We run watch counters in a chain of shops, and customers keep asking to buy the stands as well as the watches.
We want a display stand for one wristwatch, in the shape of a small open racing car, for use on the counter and for sale.

1. Quantity: 300 a year.
2. Space: at most 155 mm long, 115 mm wide and, without a watch, 90 mm high.
3. Mass: at most 300 g without the watch, since many are posted.
4. Watches: up to 250 g, with cases up to 45 mm across, straps up to 24 mm wide and clasps up to 8 mm thick. Closed straps measure 165 to 190 mm round.
5. The dial must face a customer standing at the front of the car, tilted 35 to 60 degrees from level.
6. Staff change the watch several times a day, by hand and without tools. No metal of the stand may touch the watch or its strap while it is on show or being changed.
7. The car must roll straight when pushed by hand. It needs no power, and its lamps need not light.
8. Handling: it must survive a hand leaning on the middle of the body (100 N down), a finger on the tail (50 N down) and a finger on a headlamp (30 N rearward).
9. Appearance: black, with orange and red accents and an opal white in the wheels. It is wiped daily, so the colours must not wear off. No fastener may show on the outer face of a wheel.
10. Place of use: indoors, 10 to 35 °C, on level counters.
11. The maker is a small sheet-plastics workshop. It can take on no more than three small moulds, and one person assembles the stands with hand tools and a bench press.

## Design

## What the watch asks for

The strap must close round something soft, and that takes two free hands. So the watch goes onto a loose cushion, and the cushion drops into the car. With a cushion fixed in the body, staff would have to thread the strap blind through the gap under it.

A 24 mm strap needs a well between the car's sides. I make the well 30 mm wide, with a 27 mm slot in its floor for strap and clasp. A 45 mm case can't enter the well, so it must lie above the side walls.

The hand loads are the hardest. 100 N near the middle of the 90 mm wheelbase gives 25 N a wheel. A finger on a corner of the tail, 110 mm behind the front axle and 19.5 mm off the middle, gives more while the nose is held down: 50 × (110/90/2 + 19.5/80) = 43 N on the nearer rear wheel.

Stations below are measured back from the front axle, and heights from the table.

## Choosing the body and the wheels

| Question | Option | What decides |
|---|---|---|
| Body | Slices across the car | 114 mm of body in 5 mm sheet is 23 slices, most of them different. Lost. |
| | Moulded shell | A long mould with side openings, for 300 a year. Lost. |
| | Two long sides joined by cross walls | The profile is cut in one piece. **Chosen.** |
| Wheel | Solid rubber | π/4 × 4.7² × 2.05 cm × 1.1 g/cm³ = 39 g; four take over half of the 300 g. Lost. |
| | Hollow drum with a tyre | **Chosen.** |
| Axle | Fixed, wheels free | Each wheel needs its own bearing and a retainer. Lost. |
| | Turning, wheels pressed on | Nothing shows outside, and both wheels turn together. **Chosen.** |

Tyres of 47 mm on a 90 mm wheelbase take 137 mm, and the tail rest makes the car 140.5 mm long. Over the wheel covers it is 101 mm wide.

## A box that accepts uneven sheet

Extruded acrylic over 3 mm thick varies by 5 % in thickness. The slots therefore take the thickest sheet plus 0.3 mm: 5.55 mm for 5 mm sheet and 8.7 mm for 8 mm. The rear bulkhead is the exception: its notches are open to the tail and 8.35 mm deep, so thicker sheet is sorted out. The width of the well comes from the cut width of the bulkheads, which doesn't depend on thickness.

The bulkheads are 8 mm thick, because M3 screws enter their edges. That leaves 2.5 mm of acrylic on each side of the thread. Each side plate carries a 2 mm engraved cheek under the same screws, and a 5 mm sill is cemented outside that.

The floor's rails sit in the side plates over 55 mm. Between them the slot is milled down to a 2 mm bed, which carries the strap and stops the cushion if it is pushed down. Behind station 65 the slot is open for the clasp.

## Cushion and dial

The cushion is an oval, 71.5 × 56 mm, leaning back so that the dial lies at 49° to the counter. A flat case back resting on it clears the peak of the side plates by about 12 mm, before the strap squeezes the foam. A flat on the lower rear leaves 10 mm for the clasp in front of the rear axle's sleeves.

The foam is cut 31.3 mm wide for the 30 mm well, and friction holds it. I estimate 4 N of grip a side and 5 to 10 N to lift it out. That exceeds the car's weight, so the other hand must hold the car.

## Wheels that don't bind

If the sleeves were located by the side layers, plate and sill together (10 mm) would shift each side by ±0.5 mm. That is ±1 mm on an axle. Instead, two acetal sleeves meet in the middle of the car and span 64 mm. The axle is 89 mm long and bottoms in both hubs, which leaves the hubs 64.5 mm apart. With 0.2 mm at the sleeves' shoulders, the total float is 0.7 mm whatever the sheet measures. The sleeves also cover the steel axle across the well.

The 3 mm axle is turned down to 2.55 mm at its ends and knurled, for 2.53 mm hub bores. The middle of the tyre lies within 1 mm of the middle of that press seat, so the wheel's load hardly rocks the hub on the axle.

## The hand load, followed to the counter

| Place | Working | Stress |
|---|---|---|
| Floor bed, load spread by foam | 100 × 30/8 over 41 × 2²/6 mm³ | 14 MPa |
| Side plate, 5.3 mm strip under the floor slot | 50 × 55/8 over 5 × 5.3²/6 mm³ | 15 MPa |
| Side plate, foot of the tail rest, if one foot takes it all | 50 × 12.5 over 5 × 6.7²/6 mm³ | 17 MPa |
| Sleeve where it leaves the side plate | 43 × 12 over 18.4 mm³ | 28 MPa |
| Axle at the sleeve's end | 43 × 8 over 2.65 mm³ | 130 MPa |
| Rim hub at its web | 43 × 6.7 over 25 mm³ | 12 MPa |

Acrylic breaks near 70 MPa in a short pull. Acetal yields near 60 MPa, ABS near 40 MPa and the steel above 300 MPa.

A finger at one end of the spoiler's 20 mm rear edge puts 39.5 N on the nearer tab. That gives 39.5 × 9.5 = 375 N·mm, or 20 MPa. A finger at the top of a headlamp gives 30 × 11 = 330 N·mm on its 4.7 × 5 mm tab, or 17 MPa.

The spoiler overhangs the rear axle. Without a rest, a free car would tip up at about 2.4 × 45/22 = 5 N, against the 50 N of the brief. So each side plate runs on below the rear plate as a foot, 1.5 mm clear of the counter and ending 27 mm behind the rear axle. It is cut with the plate and needs no joint.

A finger on the spoiler's rear edge tips a free car by 3.4° before the feet bear. The finger is then 21.9 × cos 3.4° + 25.7 × sin 3.4° = 23.4 mm behind the axle. The feet's rounded ends bear 25.8 × cos 3.4° − 20.8 × sin 3.4° = 24.5 mm behind it, so the car tips no further. Over their outsides the feet are 40 mm wide; with less than 32 mm, a finger on a corner would still tip the car.

## What each piece is made of

| Pieces | Material | Process and what it asks |
|---|---|---|
| Side plates, cheeks, sills, bulkheads, end plates, bonnet, grille, lamps, spoiler, discs, covers | Acrylic, coloured through | Laser-cut and engraved; flat shapes; precise holes are drilled afterwards |
| Floor | Acrylic | Laser-cut, then slot and bevel milled |
| Rim | ABS | Injection moulded; 1° draft |
| Tyre | Natural rubber | Compression moulded round a loose plug; shallow tread |
| Axle | C45 steel, nickel plated | Sawn, turned, knurled |
| Sleeves | Acetal | Turned from rod |
| Cushion | Soft polyether foam | Sliced from a contour-cut log |

Bought parts are eight M3 and two M4 socket screws, two large M4 washers and two O-rings. The O-rings sit under the lamp screws, whose tips centre the lenses. There are no cables.

## Assembly and service

1. Anneal the cut plates at 70 °C, so that cement doesn't craze the edges.
2. Close the side plates over bulkheads, floor and sleeves. Screw on the rear plate while its bulkhead is still loose, so that the bulkhead is drawn up to the plate.
3. Add cheeks and side screws, then cement on the sills, which the sleeves locate.
4. Cement on the nose, the bonnet with its lamps, and the spoiler. Screw on the side discs.
5. Pull the tyres onto the rims. Press each axle into its left wheel, pass it through, and press on the right wheel. Bond in the white discs and covers.
6. Push in the cushion.

The side screws lie behind the wheels, so a wheel must be pulled off to reach them. I accept that for a clean side.

## Check against the brief

| Need | Verdict |
|---|---|
| 1. 300 a year | Met: about six stands a week for one assembler, and only wheel parts need moulds |
| 2. Size | Met: 140.5 × 101 × 77.5 mm, against 155 × 115 × 90 mm |
| 3. Mass | Estimated at 220 to 250 g; to be weighed |
| 4. 250 g watch, 24 mm strap, 8 mm clasp | Met: 2.5 N against 100 N, 27 mm slot, 10 mm room |
| 4. 45 mm case, straps of 165 to 190 mm | To be tested: the cushion is about 187 mm round, so short straps must squeeze it. If they can't, or the case sinks onto the side plates, the cushion must be reshaped |
| 5. Dial angle | Met: 49°, between 35° and 60° |
| 6. Change by hand, no metal | No metal stands in the well, and the disc screws end 1 mm short of it, or 0.45 mm with the thinnest sheet. Screw heads on the flanks, behind the lamps and at the tail are bare, so contact during a change is to be tested, as is the lift-out force. A test can't rule out a touch: heads, washers and the lamp screws' tips in the lenses need plastic caps, which aren't in the model yet |
| 7. Rolls straight | To be tested |
| 8. 100 N on the body | Met by calculation: up to 15 MPa in the acrylic against 70, and 28 × 25/43 = 16 MPa in the sleeves against 60 |
| 8. 50 N on the tail, 30 N on a lamp | The pieces hold by calculation; their cemented joints are to be tested. A free car tips by 3.4° under a finger on the tail, and by calculation the tail rest holds it there |
| 9. Colours, no wheel fastener | Met: no paint, blind hubs |
| 10. Indoors, level counter | Met: 15 °C of warming lengthens the sleeves by 64 × 0.00011 × 15 = 0.1 mm, against 0.5 mm of float at the hubs |
| 11. Three moulds, one assembler | Met: two moulds; the axles need the bench press, and the rest goes together with hand tools |

Weak spots:
- There is no brake. At a friction of 0.2 the bearings hold only a slope of 0.2 × 1.5/23.5 = 1.3 %, so the car can roll off a tilted shelf. With a watch aboard that drops half a kilogram on someone's foot. The brief has level counters only, so the wheels stay free, but I pack a note with every stand sold that warns against tilted shelves. A note doesn't stop a car, so the hazard remains open: I must ask the chain whether stands for sale should get a brake or a chock.
- A finger on the tail of a free car still lifts the front wheels by 90 × sin 3.4° = 5 mm before the tail rest bears.
- The lip above each spoiler slot is only 1 mm thick at its mouth, so the car shouldn't be pulled up by its tail. People will do it all the same: before release the spoiler must sit deeper, or the lip's load be worked out.

design.py (build123d, millimetres) builds the pieces and their assembly, and ends with product, the parts list, where each made piece names the folder of its shop programs. Its other words: bodies: what moves as one, the first standing still; joins: how the copies of a body hold; joints: a tree, each at 0 in the pose drawn; holds_by: the pair that keeps a setting, or hand, or load; loose: taken away before the rest moves; rolls: how it runs on the floor; order: each copy with the way it comes from, and how far; show: about six seconds of the product at work; along: threaded on before the wire is fixed; carries: the load of its use; yearly: how many are made in a year; spec: the ratings, loads, sizes and flows of such a product; tools: tool points with their payload.

FILE: design.py
"""Robotoys a watch stand in the shape of a car, laser-cut from acrylic sheet.

The car points along +Y, with its front axle over the origin. A station ("_s") is a distance
behind the front axle, and a level ("_z") a height above the table.
"""
from math import cos, hypot, radians, sin, sqrt, tan

from build123d import *


# Running gear
wheelbase = 90
tyre_d = 47
axle_z = tyre_d / 2
car_width = 101
front_spoke_angle, rear_spoke_angle = 27, 8

# Sheets and fits: extruded acrylic to ISO 7823-2
thin, medium, thick, bulkhead_t = 2, 3, 5, 8
sheet_tol = 0.05  # of the thickness, for sheet over 3 mm; no thinner sheet goes into a slot
tab_play, tab_short = 0.3, 0.5  # a slot has this play on the thickest sheet; a tab ends short of the outer face
tab_lead, hole_lead = 0.5, 0.3
groove_w, groove_depth = 0.3, 0.3
m3, m3_pitch, m3_clear = 3, 0.5, 3.4  # ISO 4762 M3
m4, m4_pitch, m4_clear = 4, 0.7, 4.5  # ISO 4762 M4
head_knurl_count, head_knurl_depth = 30, 0.1

# Side plate
well_w = 30
body_w = well_w + 2 * thick
nose_s, tail_s = -9.3, 104.5
bottom_z, nose_z, waist_z = 8.7, 42, 35
dash_s, screen_s = 15.5, 34
screen_angle = 54
roof_s, roof_z, roof_r = 66.5, 40.5, 30
deck_angle = 10
seat_s, seat_z = 102.6, 47.2  # top of the slope that carries the spoiler
spoiler_angle = 18
notch_from_s, notch_to_s, notch_h, notch_angle = 37.5, 63, 6, 40
rest_end_s, rest_z, rest_gap = 117, 1.5, 0.5  # the foot that catches the tail; the gap is to the rear plate above it
corner_r, peak_r = 1.2, 3
spacer_seat_d = 6
front_screw_z, rear_screw_z = 38, 33.5
front_screw_s, rear_screw_s = dash_s - bulkhead_t / 2, tail_s - bulkhead_t / 2
disc_s, disc_z = 65, 50

# Cheek
cheek_inset = 1
disc_window_d = 20
cheek_hole_d = 7  # clears the spacer wherever the screws hold the cheek
border_inset = 1.7
roof_panel_r, roof_panel_s, roof_panel_z, roof_panel_lean = 25.3, 70, 53.8, 7
door_s, belt_from_s = 27, 36
rivet_d, rivet_off = 1.1, 1.4  # off: from its seam
upper_row_z, lower_row_z = waist_z - border_inset + rivet_off, 27.7
rivets = [(61, 66.8), (68.4, 67.4), (37.6, upper_row_z),
          *[(s, disc_z + rivet_off) for s in (49.5, 90.5)], *[(s, disc_z - rivet_off) for s in (47.6, 91.9)],
          *[(s + side * rivet_off, z) for s, z in ((door_s, lower_row_z), (disc_s, lower_row_z), (disc_s, upper_row_z))
            for side in (-1, 1)]]

# Sill
sill_top_z, sill_bottom_z = 26, 15.5
sill_notch_h, sill_notch_angle = 4, 45
sill_eye_r, sill_hole_d = axle_z - sill_bottom_z, 6.2

# Floor and bulkheads
floor_z = 20
floor_tab_s, floor_end_s = 20, 75  # each rail is let into its side plate from end to end
strap_slot_s, strap_slot_w, strap_slot_r = 24, 27, 3.5  # clears a 26 mm strap or clasp
bed_t, bed_end_s = 2, 65  # the bottom of the slot carries strap and watch; behind it the slot is open for the clasp
strap_lead = (well_w - strap_slot_w) / 2  # the bevel runs out at the side plate, and leaves no ledge to catch on
bulkhead_z = 15
lug_z, lug_h = 22, 10
rear_bulkhead_top_z = 40
side_screw_l = 14
side_thread_depth, side_hole_depth, drill_point = 8.5, 10.5, 118

# Front and rear plates
bonnet_z = nose_z + medium
rear_top_z = 38
arch_w, arch_h = 29.5, 1.4
plate_rivet_d, plate_rivet_in = 2, 1.8
rear_screw_pitch, rear_screw_l = 30, 8
port_w, port_h, port_z, port_border = 10.4, 2.4, 32.2, 0.8

# Grille
grille_z = 27
frame_w, frame_h, frame_r = 34, 24, 1.5
window_w, window_h, window_r = 26.5, 18.5, 1
grille_t, grille_lap = 4, 1  # it stands out behind the front plate, as the spigot of the nose
ear_w, ear_h, ear_notch_l = 32.5, 6, 3  # across the two ears that key it into the side plates
grille_pitch, grille_lines, grille_line_l = 1, 18, 25.5

# Bonnet and headlamps
bonnet_end_s = 14
scoop_w, scoop_floor_w, scoop_depth = 33, 19, 3.5
lamp_pitch, lamp_z = 25, 50.3
housing_d, lens_d, lens_bore = 11.5, 10, 3.3  # the lens is centred on the screw's tip
lamp_neck_w = 7
lamp_tab_w, lamp_tab_z = well_w - lamp_pitch - tab_play, 39  # the tabs pilot the bonnet between the side plates
lamp_screw_l = 8
ring_bore, ring_cord, ring_squeezed = 3, 1.5, 1.2

# Side discs
disc_d, disc_t, disc_rivet_circle, disc_rivet_count = 17.5, 6, 15, 8
washer_d, washer_bore, washer_t = 12, 4.3, 1  # ISO 7093 M4
washer_seat_d = 12.2  # the washer lies flush in the disc
disc_screw_l = 10  # holds trim only, at 0.2 N m in a tapped hole, and ends 1 short of the well

# Spoiler and tail lamp
spoiler_drop = 1  # its top lies this far down the slope
spoiler_l, spoiler_side_l, spoiler_corner_w, spoiler_end_w = 9.5, 7, 39, 20
spoiler_corner_r, spoiler_tab_l = 0.8, 4.5
tail_lamp_w, tail_lamp_l = 16, 2.5

# Cushion: a four-centre oval that leans back, flat underneath and behind the clasp
# Its grade is soft open-cell polyether PU, 40 kg/m3, 4 kPa at 40 % of squeeze
cushion_s, cushion_z = 58.5, 45
cushion_l, cushion_h, cushion_end_r, cushion_tilt = 71.5, 56, 22.5, 49
cushion_w = well_w + 1.3  # the side plates grip it with about 4 N each; drawn as cut, without the bulge of its top
cushion_heel_r = 8
clasp_room = 10  # between the foam and the spacers of the rear axle
cushion_lift = 60

# Tyre, measured from its inner face
tyre_w = 20.5
tyre_inner_x = 29.7
tyre_bore = 41.2  # stretches 2 % over the rim, but is drawn as moulded
lip_d, lip_t, lip_r, bore_lead = 39.6, 1.2, 0.5, 0.3
crown_drop, inner_shoulder_r, outer_shoulder_r = 0.4, 1.3, 2.3
ring_grooves, ring_groove_w, ring_groove_depth = (4.8, 8.2, 11.2, 14.8), 0.6, 0.6
tread_count, tread_groove_w, tread_depth = 30, 0.55, 0.45
tread_runout_r = 21.3  # the floor of the cross grooves falls to this, beside the tyre
# Cross grooves of one pitch, as points (across the tyre, round the tyre)
tread_grooves = [
    [(0.6, -2.5), (4.8, -1.9)],
    [(0.6, 0), (3.2, 0.4)],
    [(4.8, 2.3), (8.2, -2.1), (9, -1.8)],
    [(10.1, -1.4), (14.8, 0), (19.5, 0)],
    [(10.1, 1), (12.2, 1.5)],
    [(13.6, 2), (15.9, 2.4)],
    [(17.4, 2.45), (19.5, 2.45)],
]

# Wheel cover and rim
cover_d, cover_hub_d = 39, 10
spoke_count, spoke_w, spoke_r = 5, 3, 17.3
rim_d, rim_wall, rim_draft, rim_fillet, rim_corner_r = 42.4, 2.3, 1, 0.8, 2
collar_h, collar_play, collar_r = 2.5, 0.5, 0.2
web_t, hub_d, hub_lead = 2, 6.5, 0.4
hub_press, hub_bore_r = 0.02, 0.5  # the bore is this much under the axle's end as turned, and 0.22 under its knurl
hub_seat_l, hub_guide_d = 8, 3.2

# Axle
axle_d, axle_lead = 3, 0.4
axle_end_d, axle_end_l = 2.55, 9
knurl_pitch, knurl_l = 0.4, 7  # 20 full teeth raise the ends by half a pitch to 2.75, well under the bearings
hub_bore = axle_end_d - hub_press

# Spacer: an acetal bearing sleeve. Two meet in the middle of the car, cover the axle and keep its hubs apart,
# so that no sheet's thickness counts in the end float
spacer_l, spacer_d, spacer_lead = 32, 8, 0.3
spacer_shank_d = spacer_seat_d - 0.1
bearing_d, bearing_l, spacer_relief_d = 3.2, 17, 3.6
spacer_float = 0.2  # of a pair's shoulders between the side plates
end_float = 0.5  # left at the hubs when the axle bottoms in both

# Places that follow from the sizes, from the car's middle
cheek_x = body_w / 2 + thin
sill_x = cheek_x + thick
shoulder_x = (well_w - spacer_float) / 2
hub_x = spacer_l + end_float / 2
web_x = car_width / 2 - 2 * thin
axle_l = 2 * (web_x - web_t)


def run(rise, angle):
    """The level length of a slope."""
    return rise / tan(radians(angle))


def slot(sheet):
    """The width of a slot that takes any sheet of this nominal thickness."""
    return sheet * (1 + sheet_tol) + tab_play


def on_roof(point, angle, radius=roof_r, leaving=False):
    """Where a line from a point at an angle enters, or leaves, the circle of the roof."""
    way = Vector(cos(radians(angle)), sin(radians(angle)))
    to_centre = Vector(roof_s, roof_z) - Vector(point)
    along = to_centre.dot(way)
    half_chord = sqrt(radius**2 - to_centre.length**2 + along**2)
    return Vector(point) + way * (along + half_chord if leaving else along - half_chord)


def flank(inset=0, longer=0):
    """The outline of the car's side, with the tail made longer and the whole set in by so much."""
    peak = on_roof((screen_s, waist_z), screen_angle, leaving=True)
    deck = on_roof((seat_s, seat_z), 180 - deck_angle)
    seat = Vector(seat_s + longer, seat_z - longer * tan(radians(deck_angle)))
    seat_foot = (tail_s + longer, seat.Y - run(tail_s - seat_s, spoiler_angle))
    ramp = run(notch_h, notch_angle)
    notch = [(notch_to_s, bottom_z + notch_h), (notch_from_s, bottom_z + notch_h)]
    waist = [(dash_s + run(nose_z - waist_z, screen_angle), waist_z), (screen_s, waist_z)]
    with BuildSketch(mode=Mode.PRIVATE) as outline:
        with BuildLine():
            Polyline(deck, seat, seat_foot, (tail_s + longer, bottom_z), (notch_to_s + ramp, bottom_z), *notch,
                     (notch_from_s - ramp, bottom_z), (nose_s, bottom_z), (nose_s, nose_z), (dash_s, nose_z), *waist, peak)
            RadiusArc(peak, deck, roof_r)
        make_face()
        if inset:
            offset(amount=-inset, kind=Kind.INTERSECTION)
        fillet([outline.vertices().sort_by_distance(corner)[0] for corner in notch + waist], corner_r + inset)
        fillet(outline.vertices().sort_by_distance(peak)[0], peak_r - inset)
    return outline.sketch


def engrave(paths, top):
    """Cuts a groove along each path into the face at height top."""
    for path in paths:
        if path.is_closed:
            inner, outer = sorted((path.offset_2d(side * groove_w / 2) for side in (-1, 1)), key=lambda wire: wire.length)
            groove = Face(outer, [inner])
        else:
            groove = Face(path.offset_2d(groove_w / 2))
        extrude(groove.moved(Pos(Z=top)), amount=groove_depth, dir=(0, 0, -1), mode=Mode.SUBTRACT)


def line(*points):
    return Wire.make_polygon(points, close=False)


def rings(places, d):
    return [Wire.make_circle(d / 2, Plane(origin=place)) for place in places]


def tab(length, width):
    """A tab through the origin, with a lead-in at both ends."""
    with BuildSketch(mode=Mode.PRIVATE) as outline:
        Rectangle(length, width)
        chamfer(outline.vertices(), tab_lead)
    return outline.sketch


def led_holes(places, d, top, both_faces=False):
    """Through holes with a lead-in chamfer in the face at height top, or in the underside too."""
    faces = [Pos(Z=top), Rot(X=180)] if both_faces else [Pos(Z=top)]
    with Locations(*[Pos(x, y) * face for x, y in places for face in faces]):
        CounterSinkHole(d / 2, d / 2 + hole_lead, counter_sink_angle=90)


body_screws = [(front_screw_s, front_screw_z), (rear_screw_s, rear_screw_z)]
axles = [(0, axle_z), (wheelbase, axle_z)]


def make_side_plate():
    with BuildPart() as plate:
        with BuildSketch() as outline:
            add(flank())
            Polygon((wheelbase, bottom_z), (wheelbase + run(bottom_z - rest_z, notch_angle), rest_z), (rest_end_s, rest_z),
                    (rest_end_s, bottom_z - rest_gap), (tail_s, bottom_z - rest_gap), (tail_s, bottom_z), align=None)
            fillet(outline.vertices().sort_by_distance((rest_end_s, rest_z))[0], corner_r)
            with Locations(((floor_tab_s + floor_end_s) / 2, floor_z)):
                Rectangle(floor_end_s - floor_tab_s + tab_play, slot(thick), align=(Align.CENTER, Align.MIN), mode=Mode.SUBTRACT)
            with Locations(*[(s, lug_z) for s, _ in body_screws]):
                Rectangle(slot(bulkhead_t), lug_h + tab_play, mode=Mode.SUBTRACT)
            with Locations(Location((seat_s, seat_z), spoiler_angle) * Pos(Y=-spoiler_drop)):
                Rectangle(2 * spoiler_tab_l, slot(thick), align=(Align.CENTER, Align.MAX), mode=Mode.SUBTRACT)
            with Locations((nose_s, grille_z)):
                Rectangle(2 * ear_notch_l, ear_h + tab_play, mode=Mode.SUBTRACT)
            chamfer(outline.vertices().sort_by_distance((nose_s, grille_z))[:2], tab_lead)
        extrude(amount=thick)
        with Locations(*body_screws):
            Hole(m3_clear / 2)
        led_holes(axles, spacer_seat_d, thick, both_faces=True)  # the same plate serves on either side
        led_holes([(disc_s, disc_z)], m4, thick, both_faces=True)
    return plate.part


def cheek_lines():
    """Panel seams and rivets of the left cheek."""
    with BuildSketch(mode=Mode.PRIVATE) as panel:
        add(flank(border_inset, longer=cheek_inset))
        step_top = on_roof((roof_panel_s, roof_z + roof_r), 270 + roof_panel_lean, roof_panel_r)
        step_end = on_roof((tail_s, roof_panel_z), 180, roof_panel_r)
        with BuildLine():
            Polyline(step_top, (roof_panel_s, roof_z + roof_r), (tail_s, roof_z + roof_r), (tail_s, roof_panel_z), step_end)
            RadiusArc(step_top, step_end, roof_panel_r)
        make_face(mode=Mode.SUBTRACT)
    inside = panel.sketch.face()
    belt_z, gap = waist_z - border_inset, disc_window_d / 2
    seams = [((screen_s, disc_z), (disc_s - gap, disc_z)), ((disc_s + gap, disc_z), (tail_s, disc_z)),
             ((disc_s, disc_z - gap), (disc_s, bottom_z)), ((door_s, belt_z), (door_s, bottom_z)),
             ((belt_from_s, belt_z), (tail_s, belt_z))]
    return [inside.outer_wire(), *[Wire((Edge.make_line(*ends) & inside).edges()) for ends in seams], *rings(rivets, rivet_d)]


def make_left_cheek():
    with BuildPart() as cheek:
        with BuildSketch():
            add(flank(cheek_inset, longer=cheek_inset))
            with Locations((disc_s, disc_z)):
                Circle(disc_window_d / 2, mode=Mode.SUBTRACT)
        extrude(amount=thin)
        with Locations(*body_screws):
            Hole(m3_clear / 2)
        with Locations(*axles):
            Hole(cheek_hole_d / 2)
        engrave(cheek_lines(), thin)
    return cheek.part


def make_right_cheek():
    left = make_left_cheek()
    with BuildPart() as cheek:
        mirror(left, about=Plane.YZ)
    return cheek.part


def make_sill():
    ramp = run(sill_notch_h, sill_notch_angle)
    with BuildPart() as sill:
        with BuildSketch():
            Polygon((0, sill_bottom_z), (notch_from_s - ramp, sill_bottom_z), (notch_from_s, sill_bottom_z + sill_notch_h),
                    (notch_to_s, sill_bottom_z + sill_notch_h), (notch_to_s + ramp, sill_bottom_z),
                    (wheelbase, sill_bottom_z), (wheelbase, sill_top_z), (0, sill_top_z), align=None)
            with Locations(*axles):
                Circle(sill_eye_r)
        extrude(amount=thick)
        led_holes(axles, sill_hole_d, thick)
    return sill.part


def make_floor():  # the cushion stands on its two rails, and the strap lies on the bed between them
    with BuildPart() as floor:
        with BuildSketch():
            with Locations((0, -dash_s - tab_play)):
                Rectangle(well_w, strap_slot_s - dash_s, align=(Align.CENTER, Align.MAX))
            with Locations((0, -(floor_tab_s + floor_end_s) / 2)):
                add(tab(body_w - 2 * tab_short, floor_end_s - floor_tab_s))
            with Locations((0, -bed_end_s)):
                RectangleRounded(strap_slot_w, floor_end_s, strap_slot_r, align=(Align.CENTER, Align.MAX), mode=Mode.SUBTRACT)
        extrude(amount=thick)
        with BuildSketch(Plane.XY.offset(bed_t)):
            with Locations((0, -strap_slot_s)):
                RectangleRounded(strap_slot_w, floor_end_s, strap_slot_r, align=(Align.CENTER, Align.MAX))
        extrude(amount=thick, mode=Mode.SUBTRACT)
        upper = floor.edges().group_by(Axis.Z)[-1]
        chamfer(upper.filter_by_position(Axis.X, -well_w / 2, well_w / 2).filter_by_position(Axis.Y, -floor_end_s, -strap_slot_s), strap_lead)
    return floor.part


def bulkhead(top_z, screw_z):
    """A cross wall with a lug for each side plate, tapped from both edges."""
    core_r = (m3 - m3_pitch) / 2
    with BuildPart(mode=Mode.PRIVATE) as wall:
        with BuildSketch():
            with Locations((0, bulkhead_z)):
                Rectangle(well_w, top_z - bulkhead_z, align=(Align.CENTER, Align.MIN))
            with Locations((0, lug_z)):
                add(tab(body_w - 2 * tab_short, lug_h))
        extrude(amount=bulkhead_t)
        for side in (-1, 1):
            with BuildSketch(Plane((side * well_w / 2, screw_z, bulkhead_t / 2), x_dir=(0, 1, 0), z_dir=(0, 0, side))):
                Polygon((0, 0), (0, side_hole_depth + run(core_r, drill_point / 2)), (core_r, side_hole_depth), (core_r, side_thread_depth),
                        (m3 / 2, side_thread_depth), (m3 / 2, hole_lead), (m3 / 2 + hole_lead, 0), align=None)
            revolve(axis=Axis((0, screw_z, bulkhead_t / 2), (1, 0, 0)), mode=Mode.SUBTRACT)
    return wall.part


def make_front_bulkhead():
    with BuildPart() as wall:
        add(bulkhead(nose_z, front_screw_z))
    return wall.part


rear_screws = [(side * rear_screw_pitch / 2, lug_z) for side in (-1, 1)]


def make_rear_bulkhead():
    with BuildPart() as wall:
        add(bulkhead(rear_bulkhead_top_z, rear_screw_z))
        led_holes(rear_screws, m3, bulkhead_t)
    return wall.part


def end_plate(top_z):
    """The outline of an end plate, with a shallow arch between two feet."""
    half, foot = body_w / 2, arch_w / 2
    with BuildSketch(mode=Mode.PRIVATE) as outline:
        Polygon((-half, bottom_z), (-foot, bottom_z), (arch_h - foot, bottom_z + arch_h), (foot - arch_h, bottom_z + arch_h),
                (foot, bottom_z), (half, bottom_z), (half, top_z), (-half, top_z), align=None)
    return outline.sketch


def corner_rivets(top_z):
    return rings([(side * (body_w / 2 - plate_rivet_in), z) for side in (-1, 1)
                  for z in (bottom_z + plate_rivet_in, top_z - plate_rivet_in)], plate_rivet_d)


def front_plate_lines():
    return corner_rivets(bonnet_z)


def grille_outline(play=0):
    """The grille with its ears, or with play the opening that it lies in."""
    with BuildSketch(mode=Mode.PRIVATE) as outline:
        RectangleRounded(well_w - tab_play + play, window_h + 2 * grille_lap + play, window_r + play / 2)
        Rectangle(ear_w + play, ear_h + play)
    return outline.sketch


frame_seat = (frame_w + tab_play, frame_h + tab_play, frame_r + tab_play / 2)  # engraved; it locates the grille frame


def make_front_plate():
    with BuildPart() as plate:
        with BuildSketch():
            add(end_plate(bonnet_z))
            with Locations((0, grille_z)):
                add(grille_outline(tab_play), mode=Mode.SUBTRACT)
        extrude(amount=thin)
        with BuildSketch(Plane.XY.offset(thin)):
            with Locations((0, grille_z)):
                RectangleRounded(*frame_seat)
        extrude(amount=-groove_depth, mode=Mode.SUBTRACT)
        engrave(front_plate_lines(), thin)
    return plate.part


def rear_plate_lines():
    border = Wire.make_rect(port_w + 2 * port_border, port_h + 2 * port_border, Plane(origin=(0, port_z)))
    return [border, *corner_rivets(rear_top_z)]


def make_rear_plate():
    with BuildPart() as plate:
        with BuildSketch():
            add(end_plate(rear_top_z))
            with Locations((0, port_z)):
                Rectangle(port_w, port_h, mode=Mode.SUBTRACT)
        extrude(amount=thin)
        with Locations(*rear_screws):
            Hole(m3_clear / 2)
        engrave(rear_plate_lines(), thin)
    return plate.part


def make_grille_frame():
    with BuildPart() as frame:
        with BuildSketch():
            RectangleRounded(frame_w, frame_h, frame_r)
            RectangleRounded(window_w, window_h, window_r, mode=Mode.SUBTRACT)
        extrude(amount=medium)
    return frame.part


def grille_ribs():
    levels = [(k - (grille_lines - 1) / 2) * grille_pitch for k in range(grille_lines)]
    return [line((-grille_line_l / 2, y), (grille_line_l / 2, y)) for y in levels]


def make_grille():
    with BuildPart() as grille:
        with BuildSketch():
            add(grille_outline())
        extrude(amount=grille_t)
        engrave(grille_ribs(), grille_t)
    return grille.part


def make_bonnet():
    half, rear, scoop = body_w / 2, -bonnet_end_s, scoop_depth - bonnet_end_s
    with BuildPart() as bonnet:
        with BuildSketch():
            Polygon((-half, -nose_s), (-half, rear), (-scoop_w / 2, rear), (-scoop_floor_w / 2, scoop),
                    (scoop_floor_w / 2, scoop), (scoop_w / 2, rear), (half, rear), (half, -nose_s), align=None)
            with Locations(*[(side * lamp_pitch / 2, -nose_s) for side in (-1, 1)]):
                Rectangle(lamp_tab_w + tab_play, slot(thick), align=(Align.CENTER, Align.MAX), mode=Mode.SUBTRACT)
        extrude(amount=medium)
    return bonnet.part


def make_lamp_housing():
    with BuildPart() as housing:
        with BuildSketch():
            Circle(housing_d / 2)
            Rectangle(lamp_neck_w, lamp_z - bonnet_z, align=(Align.CENTER, Align.MAX))
            with Locations((0, (lamp_tab_z - lamp_z) / 2)):
                add(tab(lamp_tab_w, lamp_z - lamp_tab_z))
        extrude(amount=thick)
        led_holes([(0, 0)], m3, thick)
    return housing.part


def make_lamp_lens():
    with BuildPart() as lens:
        with BuildSketch():
            Circle(lens_d / 2)
        extrude(amount=thin)
        Hole(lens_bore / 2)
    return lens.part


def disc_rivets():
    places = PolarLocations(disc_rivet_circle / 2, disc_rivet_count, start_angle=180 / disc_rivet_count).local_locations
    return rings([place.position for place in places], rivet_d)


def make_side_disc():
    with BuildPart() as disc:
        with BuildSketch():
            Circle(disc_d / 2)
        extrude(amount=disc_t)
        with Locations((0, 0, disc_t)):
            CounterBoreHole(m4_clear / 2, washer_seat_d / 2, washer_t)
        engrave(disc_rivets(), disc_t)
    return disc.part


def make_spoiler():
    half = [(body_w / 2, 0), (spoiler_corner_w / 2, -spoiler_side_l), (spoiler_end_w / 2, -spoiler_l)]
    with BuildPart() as spoiler:
        with BuildSketch() as plan:
            Polygon(*[(-x, y) for x, y in half], *half[::-1], align=None)
            fillet(plan.vertices().group_by(Axis.Y)[1], spoiler_corner_r)
            with GridLocations(well_w + thick - tab_short, 0, 2, 1):
                add(tab(thick - tab_short, 2 * spoiler_tab_l))
            with Locations((0, -spoiler_l)):
                Rectangle(tail_lamp_w + tab_play, tail_lamp_l, align=(Align.CENTER, Align.MIN), mode=Mode.SUBTRACT)
        extrude(amount=thick)
    return spoiler.part


def make_tail_lamp():
    with BuildPart() as lamp:
        with BuildSketch():
            Rectangle(tail_lamp_w, tail_lamp_l, align=(Align.CENTER, Align.MIN))
        extrude(amount=thick)
    return lamp.part


def make_cushion():
    end = cushion_l / 2 - cushion_end_r
    side_r = (end**2 + (cushion_h / 2)**2 - cushion_end_r**2) / (cushion_h - 2 * cushion_end_r)
    drop = side_r - cushion_h / 2
    x, y = end * side_r / hypot(end, drop), drop * side_r / hypot(end, drop) - drop
    a, b, c, d = [Vector(p).rotate(Axis.Z, cushion_tilt) for p in ((x, -y), (x, y), (-x, y), (-x, -y))]
    underside = floor_z + thick - cushion_z
    to_clasp = Vector(0, -1).rotate(Axis.Z, cushion_tilt)
    clasp_flat = Vector(wheelbase - cushion_s, axle_z - cushion_z).dot(to_clasp) - spacer_d / 2 - clasp_room
    with BuildPart() as cushion:
        with BuildSketch() as oval:
            with BuildLine():
                for start, stop, radius in ((a, b, cushion_end_r), (b, c, side_r), (c, d, cushion_end_r), (d, a, side_r)):
                    RadiusArc(start, stop, -radius)
            make_face()
            with Locations(Pos(Y=underside), Location(to_clasp * clasp_flat, cushion_tilt)):
                Rectangle(2 * cushion_l, cushion_l, align=(Align.CENTER, Align.MAX), mode=Mode.SUBTRACT)
            fillet([v for edge in oval.edges().filter_by(GeomType.LINE) for v in edge.vertices()], cushion_heel_r)
        extrude(amount=cushion_w)
    return cushion.part


def tyre_section():
    """Half a section through the plain tyre: crowned, with a lip round the wheel cover."""
    crown, edge = tyre_d / 2, tyre_d / 2 - crown_drop
    with BuildSketch(mode=Mode.PRIVATE) as section:
        with BuildLine():
            Polyline((edge, 0), (tyre_bore / 2, 0), (tyre_bore / 2, tyre_w - lip_t), (lip_d / 2, tyre_w - lip_t),
                     (lip_d / 2, tyre_w), (edge, tyre_w))
            ThreePointArc((edge, tyre_w), (crown, tyre_w / 2), (edge, 0))
        make_face()
        fillet(section.vertices().sort_by_distance((edge, 0))[0], inner_shoulder_r)
        fillet(section.vertices().sort_by_distance((edge, tyre_w))[0], outer_shoulder_r)
        fillet(section.vertices().sort_by_distance((lip_d / 2, tyre_w))[0], lip_r)
        chamfer(section.vertices().sort_by_distance((tyre_bore / 2, 0))[0], bore_lead)
    return section.sketch


def make_tyre():
    with BuildPart() as pitch:
        with BuildSketch(Plane.YZ.offset(tyre_d / 2 + 1)):
            for points in tread_grooves:
                add(Face(line(*[(round_, across) for across, round_ in points]).offset_2d(tread_groove_w / 2)))
        extrude(amount=-4)
        with BuildSketch(Plane.XZ):
            with BuildLine():
                floor = tyre_d / 2 - tread_depth
                Polyline((tread_runout_r, -1), (0, -1), (0, tyre_w + 1), (tread_runout_r, tyre_w + 1),
                         (floor - crown_drop, tyre_w - outer_shoulder_r))
                ThreePointArc((floor - crown_drop, tyre_w - outer_shoulder_r), (floor, tyre_w / 2), (floor - crown_drop, inner_shoulder_r))
                Line((floor - crown_drop, inner_shoulder_r), (tread_runout_r, -1))
            make_face()
        revolve(axis=Axis.Z, mode=Mode.SUBTRACT)
    with BuildPart() as tyre:
        with BuildSketch(Plane.XZ):
            add(tyre_section())
            with Locations(*[(tyre_d / 2 - ring_groove_depth, z) for z in ring_grooves]):
                Rectangle(1, ring_groove_w, align=(Align.MIN, Align.CENTER), mode=Mode.SUBTRACT)
        revolve(axis=Axis.Z)
        with PolarLocations(0, tread_count, start_angle=180 / tread_count):
            add(pitch.part, mode=Mode.SUBTRACT)
    return tyre.part


def make_rim():
    """A drum, closed toward the body; the ledge and hub that carry the white disc are at height 0."""
    slope, face = tan(radians(rim_draft)), hub_x - web_x
    floor, outside, collar = face + web_t, rim_d / 2, (cover_d + collar_play) / 2
    foot, inside = outside - (collar_h - face) * slope, outside - rim_wall
    seat, guide = -web_t - hub_seat_l, hub_guide_d / 2
    with BuildPart() as rim:
        with BuildSketch(Plane.XZ) as section:
            Polygon((0, 0), (0, -web_t), (hub_bore / 2, -web_t), (hub_bore / 2, seat), (guide, seat - hub_lead),
                    (guide + (seat - face) * slope, face + hub_lead), (guide + hub_lead, face), (foot, face),
                    (outside, collar_h), (collar + collar_h * slope, collar_h), (collar, 0), (inside, 0),
                    (inside + floor * slope, floor), (hub_d / 2 - floor * slope, floor), (hub_d / 2, 0), align=None)
            fillet([v for v in section.vertices() if abs(v.Y - floor) < 0.01], rim_fillet)
            for corner, radius in (((foot, face), rim_corner_r), ((collar, 0), collar_r), ((hub_bore / 2, -web_t), hub_bore_r)):
                fillet(section.vertices().sort_by_distance(corner)[0], radius)
        revolve(axis=Axis.Z)
    return rim.part


def make_spoke_disc():
    with BuildPart() as disc:
        with BuildSketch():
            Circle(cover_d / 2)
        extrude(amount=thin)
    return disc.part


def make_wheel_cover():
    with BuildPart() as cover:
        with BuildSketch():
            Circle(cover_d / 2)
            Circle(cover_hub_d / 2, mode=Mode.SUBTRACT)
            with PolarLocations(spoke_r / 2, spoke_count):
                Rectangle(spoke_r, spoke_w, mode=Mode.SUBTRACT)
        extrude(amount=thin)
    return cover.part


def make_axle():  # one axle carries both wheels of a pair
    with BuildPart() as axle:
        Cylinder(axle_end_d / 2, axle_l)  # drawn as turned, without the knurl at each end
        chamfer(axle.edges().filter_by(GeomType.CIRCLE), axle_lead)
        Cylinder(axle_d / 2, axle_l - 2 * axle_end_l)
    return axle.part


def make_spacer():
    bore, relief, shank, outside = bearing_d / 2, spacer_relief_d / 2, spacer_shank_d / 2, spacer_d / 2
    land = spacer_l - bearing_l
    with BuildPart() as spacer:
        with BuildSketch(Plane.XZ) as section:
            Polygon((relief, 0), (outside, 0), (outside, shoulder_x), (shank, shoulder_x), (shank, spacer_l), (bore, spacer_l),
                    (bore, land + run(relief - bore, drill_point / 2)), (relief, land), align=None)
            ends = section.vertices().group_by(Axis.Y)
            chamfer(ends[0] + ends[-1], spacer_lead)
        revolve(axis=Axis.Z)
    return spacer.part


def make_washer():
    with BuildPart() as washer:
        with BuildSketch():
            Circle(washer_d / 2)
            Circle(washer_bore / 2, mode=Mode.SUBTRACT)
        extrude(amount=washer_t)
    return washer.part


def make_lamp_ring():  # squeezed 20 % under the screw's head, but drawn round
    with BuildPart() as ring:
        Torus((ring_bore + ring_cord) / 2, ring_cord / 2)
    return ring.part


def socket_screw(d, length):  # ISO 4762, with a knurled head
    head_d, key = {m3: (5.5, 2.5), m4: (7, 3)}[d]
    with BuildPart(mode=Mode.PRIVATE) as screw:
        Cylinder(head_d / 2, d, align=(Align.CENTER, Align.CENTER, Align.MIN))
        chamfer(screw.edges().sort_by(Axis.Z)[-1], d / 10)
        Cylinder(d / 2, length, align=(Align.CENTER, Align.CENTER, Align.MAX))
        chamfer(screw.edges().sort_by(Axis.Z)[0], 0.12 * d)
        with BuildSketch(Plane.XY.offset(d)):
            RegularPolygon(key / 2, 6, major_radius=False)
        extrude(amount=-0.55 * d, mode=Mode.SUBTRACT)
        with BuildSketch(Plane.XY.offset(0.2 * d)):
            with PolarLocations(head_d / 2 + head_knurl_depth, head_knurl_count, start_angle=180 / head_knurl_count):
                RegularPolygon(2 * head_knurl_depth, 4)
        extrude(amount=0.55 * d, mode=Mode.SUBTRACT)
    return screw.part


def make_side_screw():
    return socket_screw(m3, side_screw_l)


def make_rear_screw():
    return socket_screw(m3, rear_screw_l)


def make_lamp_screw():
    return socket_screw(m3, lamp_screw_l)


def make_disc_screw():
    return socket_screw(m4, disc_screw_l)


LEFT, RIGHT = -1, 1
sides = (LEFT, RIGHT)


def facing(side, x, s=0, z=0):
    """A place x from the car's middle, with its own Z toward that side and its Y up."""
    return Location(Plane((side * x, -s, z), x_dir=(0, side, 0), z_dir=(side, 0, 0)))


def ahead(s, x=0, z=0):
    """A place at a station, with its own Z forward and its Y up."""
    return Location(Plane((x, -s, z), x_dir=(-1, 0, 0), z_dir=(0, 1, 0)))


def astern(s, x=0, z=0):
    """A place at a station, with its own Z rearward and its Y up."""
    return Location(Plane((x, -s, z), x_dir=(1, 0, 0), z_dir=(0, -1, 0)))


def at_wheels(x):
    """Front left, front right, rear left, rear right."""
    return [facing(side, x, s, axle_z) * Rot(Z=180 + angle if side == LEFT else -angle)
            for s, angle in ((0, front_spoke_angle), (wheelbase, rear_spoke_angle)) for side in sides]


if __name__ == "__main__":
    side_plate, sill, tyre, rim = make_side_plate(), make_sill(), make_tyre(), make_rim()
    spoke_disc, wheel_cover, axle, spacer = make_spoke_disc(), make_wheel_cover(), make_axle(), make_spacer()
    lamp_housing, lamp_lens, lamp_ring = make_lamp_housing(), make_lamp_lens(), make_lamp_ring()
    side_disc, washer = make_side_disc(), make_washer()
    side_screw, rear_screw, lamp_screw, disc_screw = make_side_screw(), make_rear_screw(), make_lamp_screw(), make_disc_screw()
    lamps = [side * lamp_pitch / 2 for side in sides]
    frame_s = nose_s - thin + groove_depth
    on_seat = Location((0, -seat_s, seat_z), (-spoiler_angle, 0, 0)) * Pos(Z=-spoiler_drop - thick)
    assembly = Compound(children=[
        facing(LEFT, well_w / 2) * side_plate,  # Side plate-1
        facing(LEFT, -body_w / 2) * side_plate,  # Side plate-2
        Location((0, 0, floor_z)) * make_floor(),  # Floor-1
        astern(dash_s - bulkhead_t) * make_front_bulkhead(),  # Front bulkhead-1
        astern(tail_s - bulkhead_t) * make_rear_bulkhead(),  # Rear bulkhead-1
        facing(LEFT, body_w / 2) * make_left_cheek(),  # Left cheek-1
        facing(RIGHT, body_w / 2) * make_right_cheek(),  # Right cheek-1
        *[facing(side, cheek_x, s, z) * side_screw for side in sides for s, z in body_screws],  # Side screw
        facing(LEFT, cheek_x) * sill,  # Sill-1
        facing(LEFT, -sill_x) * sill,  # Sill-2
        ahead(nose_s) * make_front_plate(),  # Front plate-1
        ahead(frame_s + grille_t, z=grille_z) * make_grille(),  # Grille-1
        ahead(frame_s, z=grille_z) * make_grille_frame(),  # Grille frame-1
        Location((0, 0, nose_z)) * make_bonnet(),  # Bonnet-1
        *[astern(nose_s, x, lamp_z) * lamp_housing for x in lamps],  # Lamp housing
        *[ahead(nose_s, x, lamp_z) * lamp_lens for x in lamps],  # Lamp lens
        *[astern(nose_s + thick + ring_squeezed / 2, x, lamp_z) * lamp_ring for x in lamps],  # Lamp ring
        *[astern(nose_s + thick + ring_squeezed, x, lamp_z) * lamp_screw for x in lamps],  # Lamp screw
        astern(tail_s) * make_rear_plate(),  # Rear plate-1
        *[astern(tail_s + thin, x, z) * rear_screw for x, z in rear_screws],  # Rear screw
        on_seat * make_spoiler(),  # Spoiler-1
        on_seat * Pos(Y=-spoiler_l) * make_tail_lamp(),  # Tail lamp-1
        *[facing(side, body_w / 2, disc_s, disc_z) * side_disc for side in sides],  # Side disc
        *[facing(side, body_w / 2 + disc_t - washer_t, disc_s, disc_z) * washer for side in sides],  # Washer
        *[facing(side, body_w / 2 + disc_t, disc_s, disc_z) * disc_screw for side in sides],  # Disc screw
        *[facing(LEFT, 0, s, z) * axle for s, z in axles],  # Axle
        *[place * spacer for place in at_wheels(0)],  # Spacer
        *[place * rim for place in at_wheels(web_x)],  # Rim
        *[place * tyre for place in at_wheels(tyre_inner_x)],  # Tyre
        *[place * spoke_disc for place in at_wheels(web_x)],  # Spoke disc
        *[place * wheel_cover for place in at_wheels(web_x + thin)],  # Wheel cover
        facing(LEFT, -cushion_w / 2, cushion_s, cushion_z) * make_cushion(),  # Cushion-1
    ])


BLACK, ORANGE, RED = "#222221 plastic", "#ff8410 plastic", "#d81e10 plastic"


def acrylic(folder, finish=BLACK):
    return {"folder": folder, "material": "acrylic", "finish": finish}


def put(*copies, way, travel=20):
    return {"put": list(copies), "from": way, "travel": travel}


def wheel(n):
    return [f"{piece}-{n}" for piece in ("Rim", "Tyre", "Spoke disc", "Wheel cover")]


def shod_rim(n):
    return [{"put": [f"Rim-{n}"]}, put(f"Tyre-{n}", way=OUT[n], travel=30)]


UP, FORE, AFT = [0, 0, 1], [0, 1, 0], [0, -1, 0]
OUT = {1: [LEFT, 0, 0], 2: [RIGHT, 0, 0], 3: [LEFT, 0, 0], 4: [RIGHT, 0, 0]}
ALONG_SPOILER = [0, -cos(radians(spoiler_angle)), sin(radians(spoiler_angle))]
watch_kg = 0.25
# The watch lies on the long side of the cushion that faces up and forward.
watch_seat = [0, cushion_h / 2 * sin(radians(cushion_tilt)) - cushion_s, cushion_z + cushion_h / 2 * cos(radians(cushion_tilt))]

product = {
    "name": "Robotoys watch stand",
    "yearly": 300,
    "pieces": {
        "Side plate": acrylic("side_plate"),
        "Floor": acrylic("floor"),
        "Front bulkhead": acrylic("front_bulkhead"),
        "Rear bulkhead": acrylic("rear_bulkhead"),
        "Left cheek": acrylic("left_cheek"),
        "Right cheek": acrylic("right_cheek"),
        "Sill": acrylic("sill"),
        "Front plate": acrylic("front_plate"),
        "Grille": acrylic("grille", "#dcdcd8 plastic"),
        "Grille frame": acrylic("grille_frame"),
        "Bonnet": acrylic("bonnet"),
        "Lamp housing": acrylic("lamp_housing"),
        "Lamp lens": acrylic("lamp_lens", ORANGE),
        "Rear plate": acrylic("rear_plate"),
        "Spoiler": acrylic("spoiler"),
        "Tail lamp": acrylic("tail_lamp", RED),
        "Side disc": acrylic("side_disc", ORANGE),
        "Spoke disc": acrylic("spoke_disc", "#e6eae8 plastic"),
        "Wheel cover": acrylic("wheel_cover"),
        "Rim": {"folder": "rim", "material": "ABS", "finish": BLACK},
        "Tyre": {"folder": "tyre", "material": "rubber NR", "finish": "black rubber"},
        "Axle": {"folder": "axle", "material": "steel C45", "finish": "nickel"},
        "Cushion": {"folder": "cushion", "material": "foam", "finish": "#5c5a55 foam"},
        "Spacer": {"folder": "spacer", "material": "acetal (POM)", "finish": BLACK},
        "Washer": {"bought": "large washer ISO 7093 M4", "material": "stainless steel 304", "finish": "stainless steel", "grams": 0.8},
        "Lamp ring": {"bought": f"ORING {ring_bore}x{ring_cord}"},
        "Side screw": {"bought": f"ISO4762 M3x{side_screw_l}", "finish": "stainless steel"},
        "Rear screw": {"bought": f"ISO4762 M3x{rear_screw_l}", "finish": "stainless steel"},
        "Lamp screw": {"bought": f"ISO4762 M3x{lamp_screw_l}", "finish": "stainless steel"},
        "Disc screw": {"bought": f"ISO4762 M4x{disc_screw_l}", "finish": "stainless steel"},
    },
    "bodies": {
        "body": ["Side plate-1"],
        "front wheels": ["Axle-1", *wheel(1), *wheel(2)],
        "rear wheels": ["Axle-2", *wheel(3), *wheel(4)],
        "cushion": ["Cushion-1"],
    },
    "joins": [
        *[[piece, f"Side plate-{n}", "glue"] for piece in ("Floor-1", "Front plate-1", "Bonnet-1", "Spoiler-1") for n in (1, 2)],
        ["Front plate-1", "Bonnet-1", "glue"],
        ["Sill-1", "Left cheek-1", "glue"],
        ["Sill-2", "Right cheek-1", "glue"],
        ["Grille frame-1", "Front plate-1", "glue"],
        ["Grille-1", "Grille frame-1", "glue"],
        ["Tail lamp-1", "Spoiler-1", "glue"],
        *[[f"Lamp lens-{n}", f"Lamp housing-{n}", "glue"] for n in (1, 2)],
        *[[f"Lamp housing-{n}", piece, "glue"] for n in (1, 2) for piece in ("Bonnet-1", "Front plate-1")],
        *[[f"Spoke disc-{n}", f"{piece}-{n}", "glue"] for n in OUT for piece in ("Rim", "Wheel cover")],
        *[[f"Axle-{(n + 1) // 2}", f"Rim-{n}", "press"] for n in OUT],
        *[[f"Tyre-{n}", f"Rim-{n}", "press"] for n in OUT],  # stretched on by hand
    ],
    "joints": [
        {"name": "front axle", "type": "hinge", "on": "body", "moves": "front wheels", "at": [0, 0, axle_z], "axis": [-1, 0, 0]},
        {"name": "rear axle", "type": "hinge", "on": "body", "moves": "rear wheels", "at": [0, -wheelbase, axle_z], "axis": [-1, 0, 0]},
        {"name": "cushion", "type": "slide", "on": "body", "moves": "cushion", "at": [0, -cushion_s, cushion_z], "axis": UP,
         "range": [0, cushion_lift], "loose": True, "holds_by": ["Cushion-1", "Side plate-1"]},  # both side plates grip it
    ],
    # The car is pushed by hand: it has no drives, boards or cables, and its lamps are unlit.
    "rolls": {"along": FORE, "wheels": [["front axle", "Tyre-1"], ["rear axle", "Tyre-3"]]},
    "tools": [{"on": "Cushion-1", "at": watch_seat, "payload_kg": watch_kg}],
    "carries": [{"on": ["Cushion-1"], "newtons": 10 * watch_kg}],
    "order": [
        {"put": ["Side plate-2"]},
        put("Front bulkhead-1", "Rear bulkhead-1", way=OUT[1]),
        put("Floor-1", way=OUT[1]),
        put("Spacer-2", "Spacer-4", way=OUT[1], travel=spacer_l),
        {"group": "left side", "steps": [{"put": ["Side plate-1"]}, put("Spacer-1", "Spacer-3", way=OUT[2], travel=spacer_l)]},
        put("@left side", way=OUT[1]),
        # The rear screws draw the bulkhead up to the rear plate while it is still loose, so that the plate isn't bent over a gap.
        put("Rear plate-1", way=AFT),
        put("Rear screw-1", "Rear screw-2", way=AFT),
        put("Left cheek-1", way=OUT[1]),
        put("Side screw-1", "Side screw-2", way=OUT[1]),
        put("Right cheek-1", way=OUT[2]),
        put("Side screw-3", "Side screw-4", way=OUT[2]),
        put("Sill-1", way=OUT[1]),  # the spacers pilot the sills
        put("Sill-2", way=OUT[2]),
        {"group": "nose", "steps": [{"put": ["Front plate-1"]}, put("Grille frame-1", way=FORE), put("Grille-1", way=AFT)]},
        put("@nose", way=FORE),
        *[{"group": f"lamp {n}", "steps": [{"put": [f"Lamp housing-{n}"]},
                                           *[put(f"Lamp {piece}-{n}", way=AFT) for piece in ("ring", "screw")],
                                           put(f"Lamp lens-{n}", way=FORE)]} for n in (1, 2)],
        # The lamps hang dry in the open notches; bonnet and lamps are cemented once they stop against the front plate.
        {"group": "bonnet", "steps": [{"put": ["Bonnet-1"]}, put("@lamp 1", way=UP), put("@lamp 2", way=UP)]},
        put("@bonnet", way=UP),
        # Spoiler and tail lamp are cemented face down on the bench, which sets them flush.
        {"group": "tail", "steps": [{"put": ["Spoiler-1"]}, put("Tail lamp-1", way=ALONG_SPOILER)]},
        put("@tail", way=ALONG_SPOILER),
        *[put(f"{piece}-{n}", way=OUT[n]) for n in (1, 2) for piece in ("Side disc", "Washer", "Disc screw")],
        # Each axle is pressed home in its left wheel on the bench, passed through the body, and pressed home in its right wheel.
        # The press bears on the bare hubs; the discs and covers are bonded in afterwards.
        *[step for n, left, right in ((1, 1, 2), (2, 3, 4)) for step in (
            {"group": f"wheel {left}", "steps": [*shod_rim(left), put(f"Axle-{n}", way=OUT[right])]},
            put(f"@wheel {left}", way=OUT[left], travel=axle_l),
            {"group": f"wheel {right}", "steps": shod_rim(right)},
            put(f"@wheel {right}", way=OUT[right], travel=30))],
        *[put(f"{piece}-{n}", way=way) for n, way in OUT.items() for piece in ("Spoke disc", "Wheel cover")],
        put("Cushion-1", way=UP, travel=cushion_lift),
    ],
    "show": [
        {"move": {"roll": 150}, "seconds": 2},
        {"move": {"cushion": cushion_lift}, "seconds": 1.2},
        {"move": {"cushion": 0}, "seconds": 1.2},
        {"move": {"roll": 0}, "seconds": 2},
    ],
    "spec": {
        "size": [141, 102, 78],
        "grams": 220,
        # A hand that leans on the car, and a finger on the spoiler or a headlamp
        "loads": [{"on": "Floor-1", "newtons": 100, "way": [0, 0, -1]},
                  {"on": "Spoiler-1", "newtons": 50, "way": [0, 0, -1]},
                  {"on": "Lamp housing-1", "newtons": 30, "way": AFT}],
    },
}
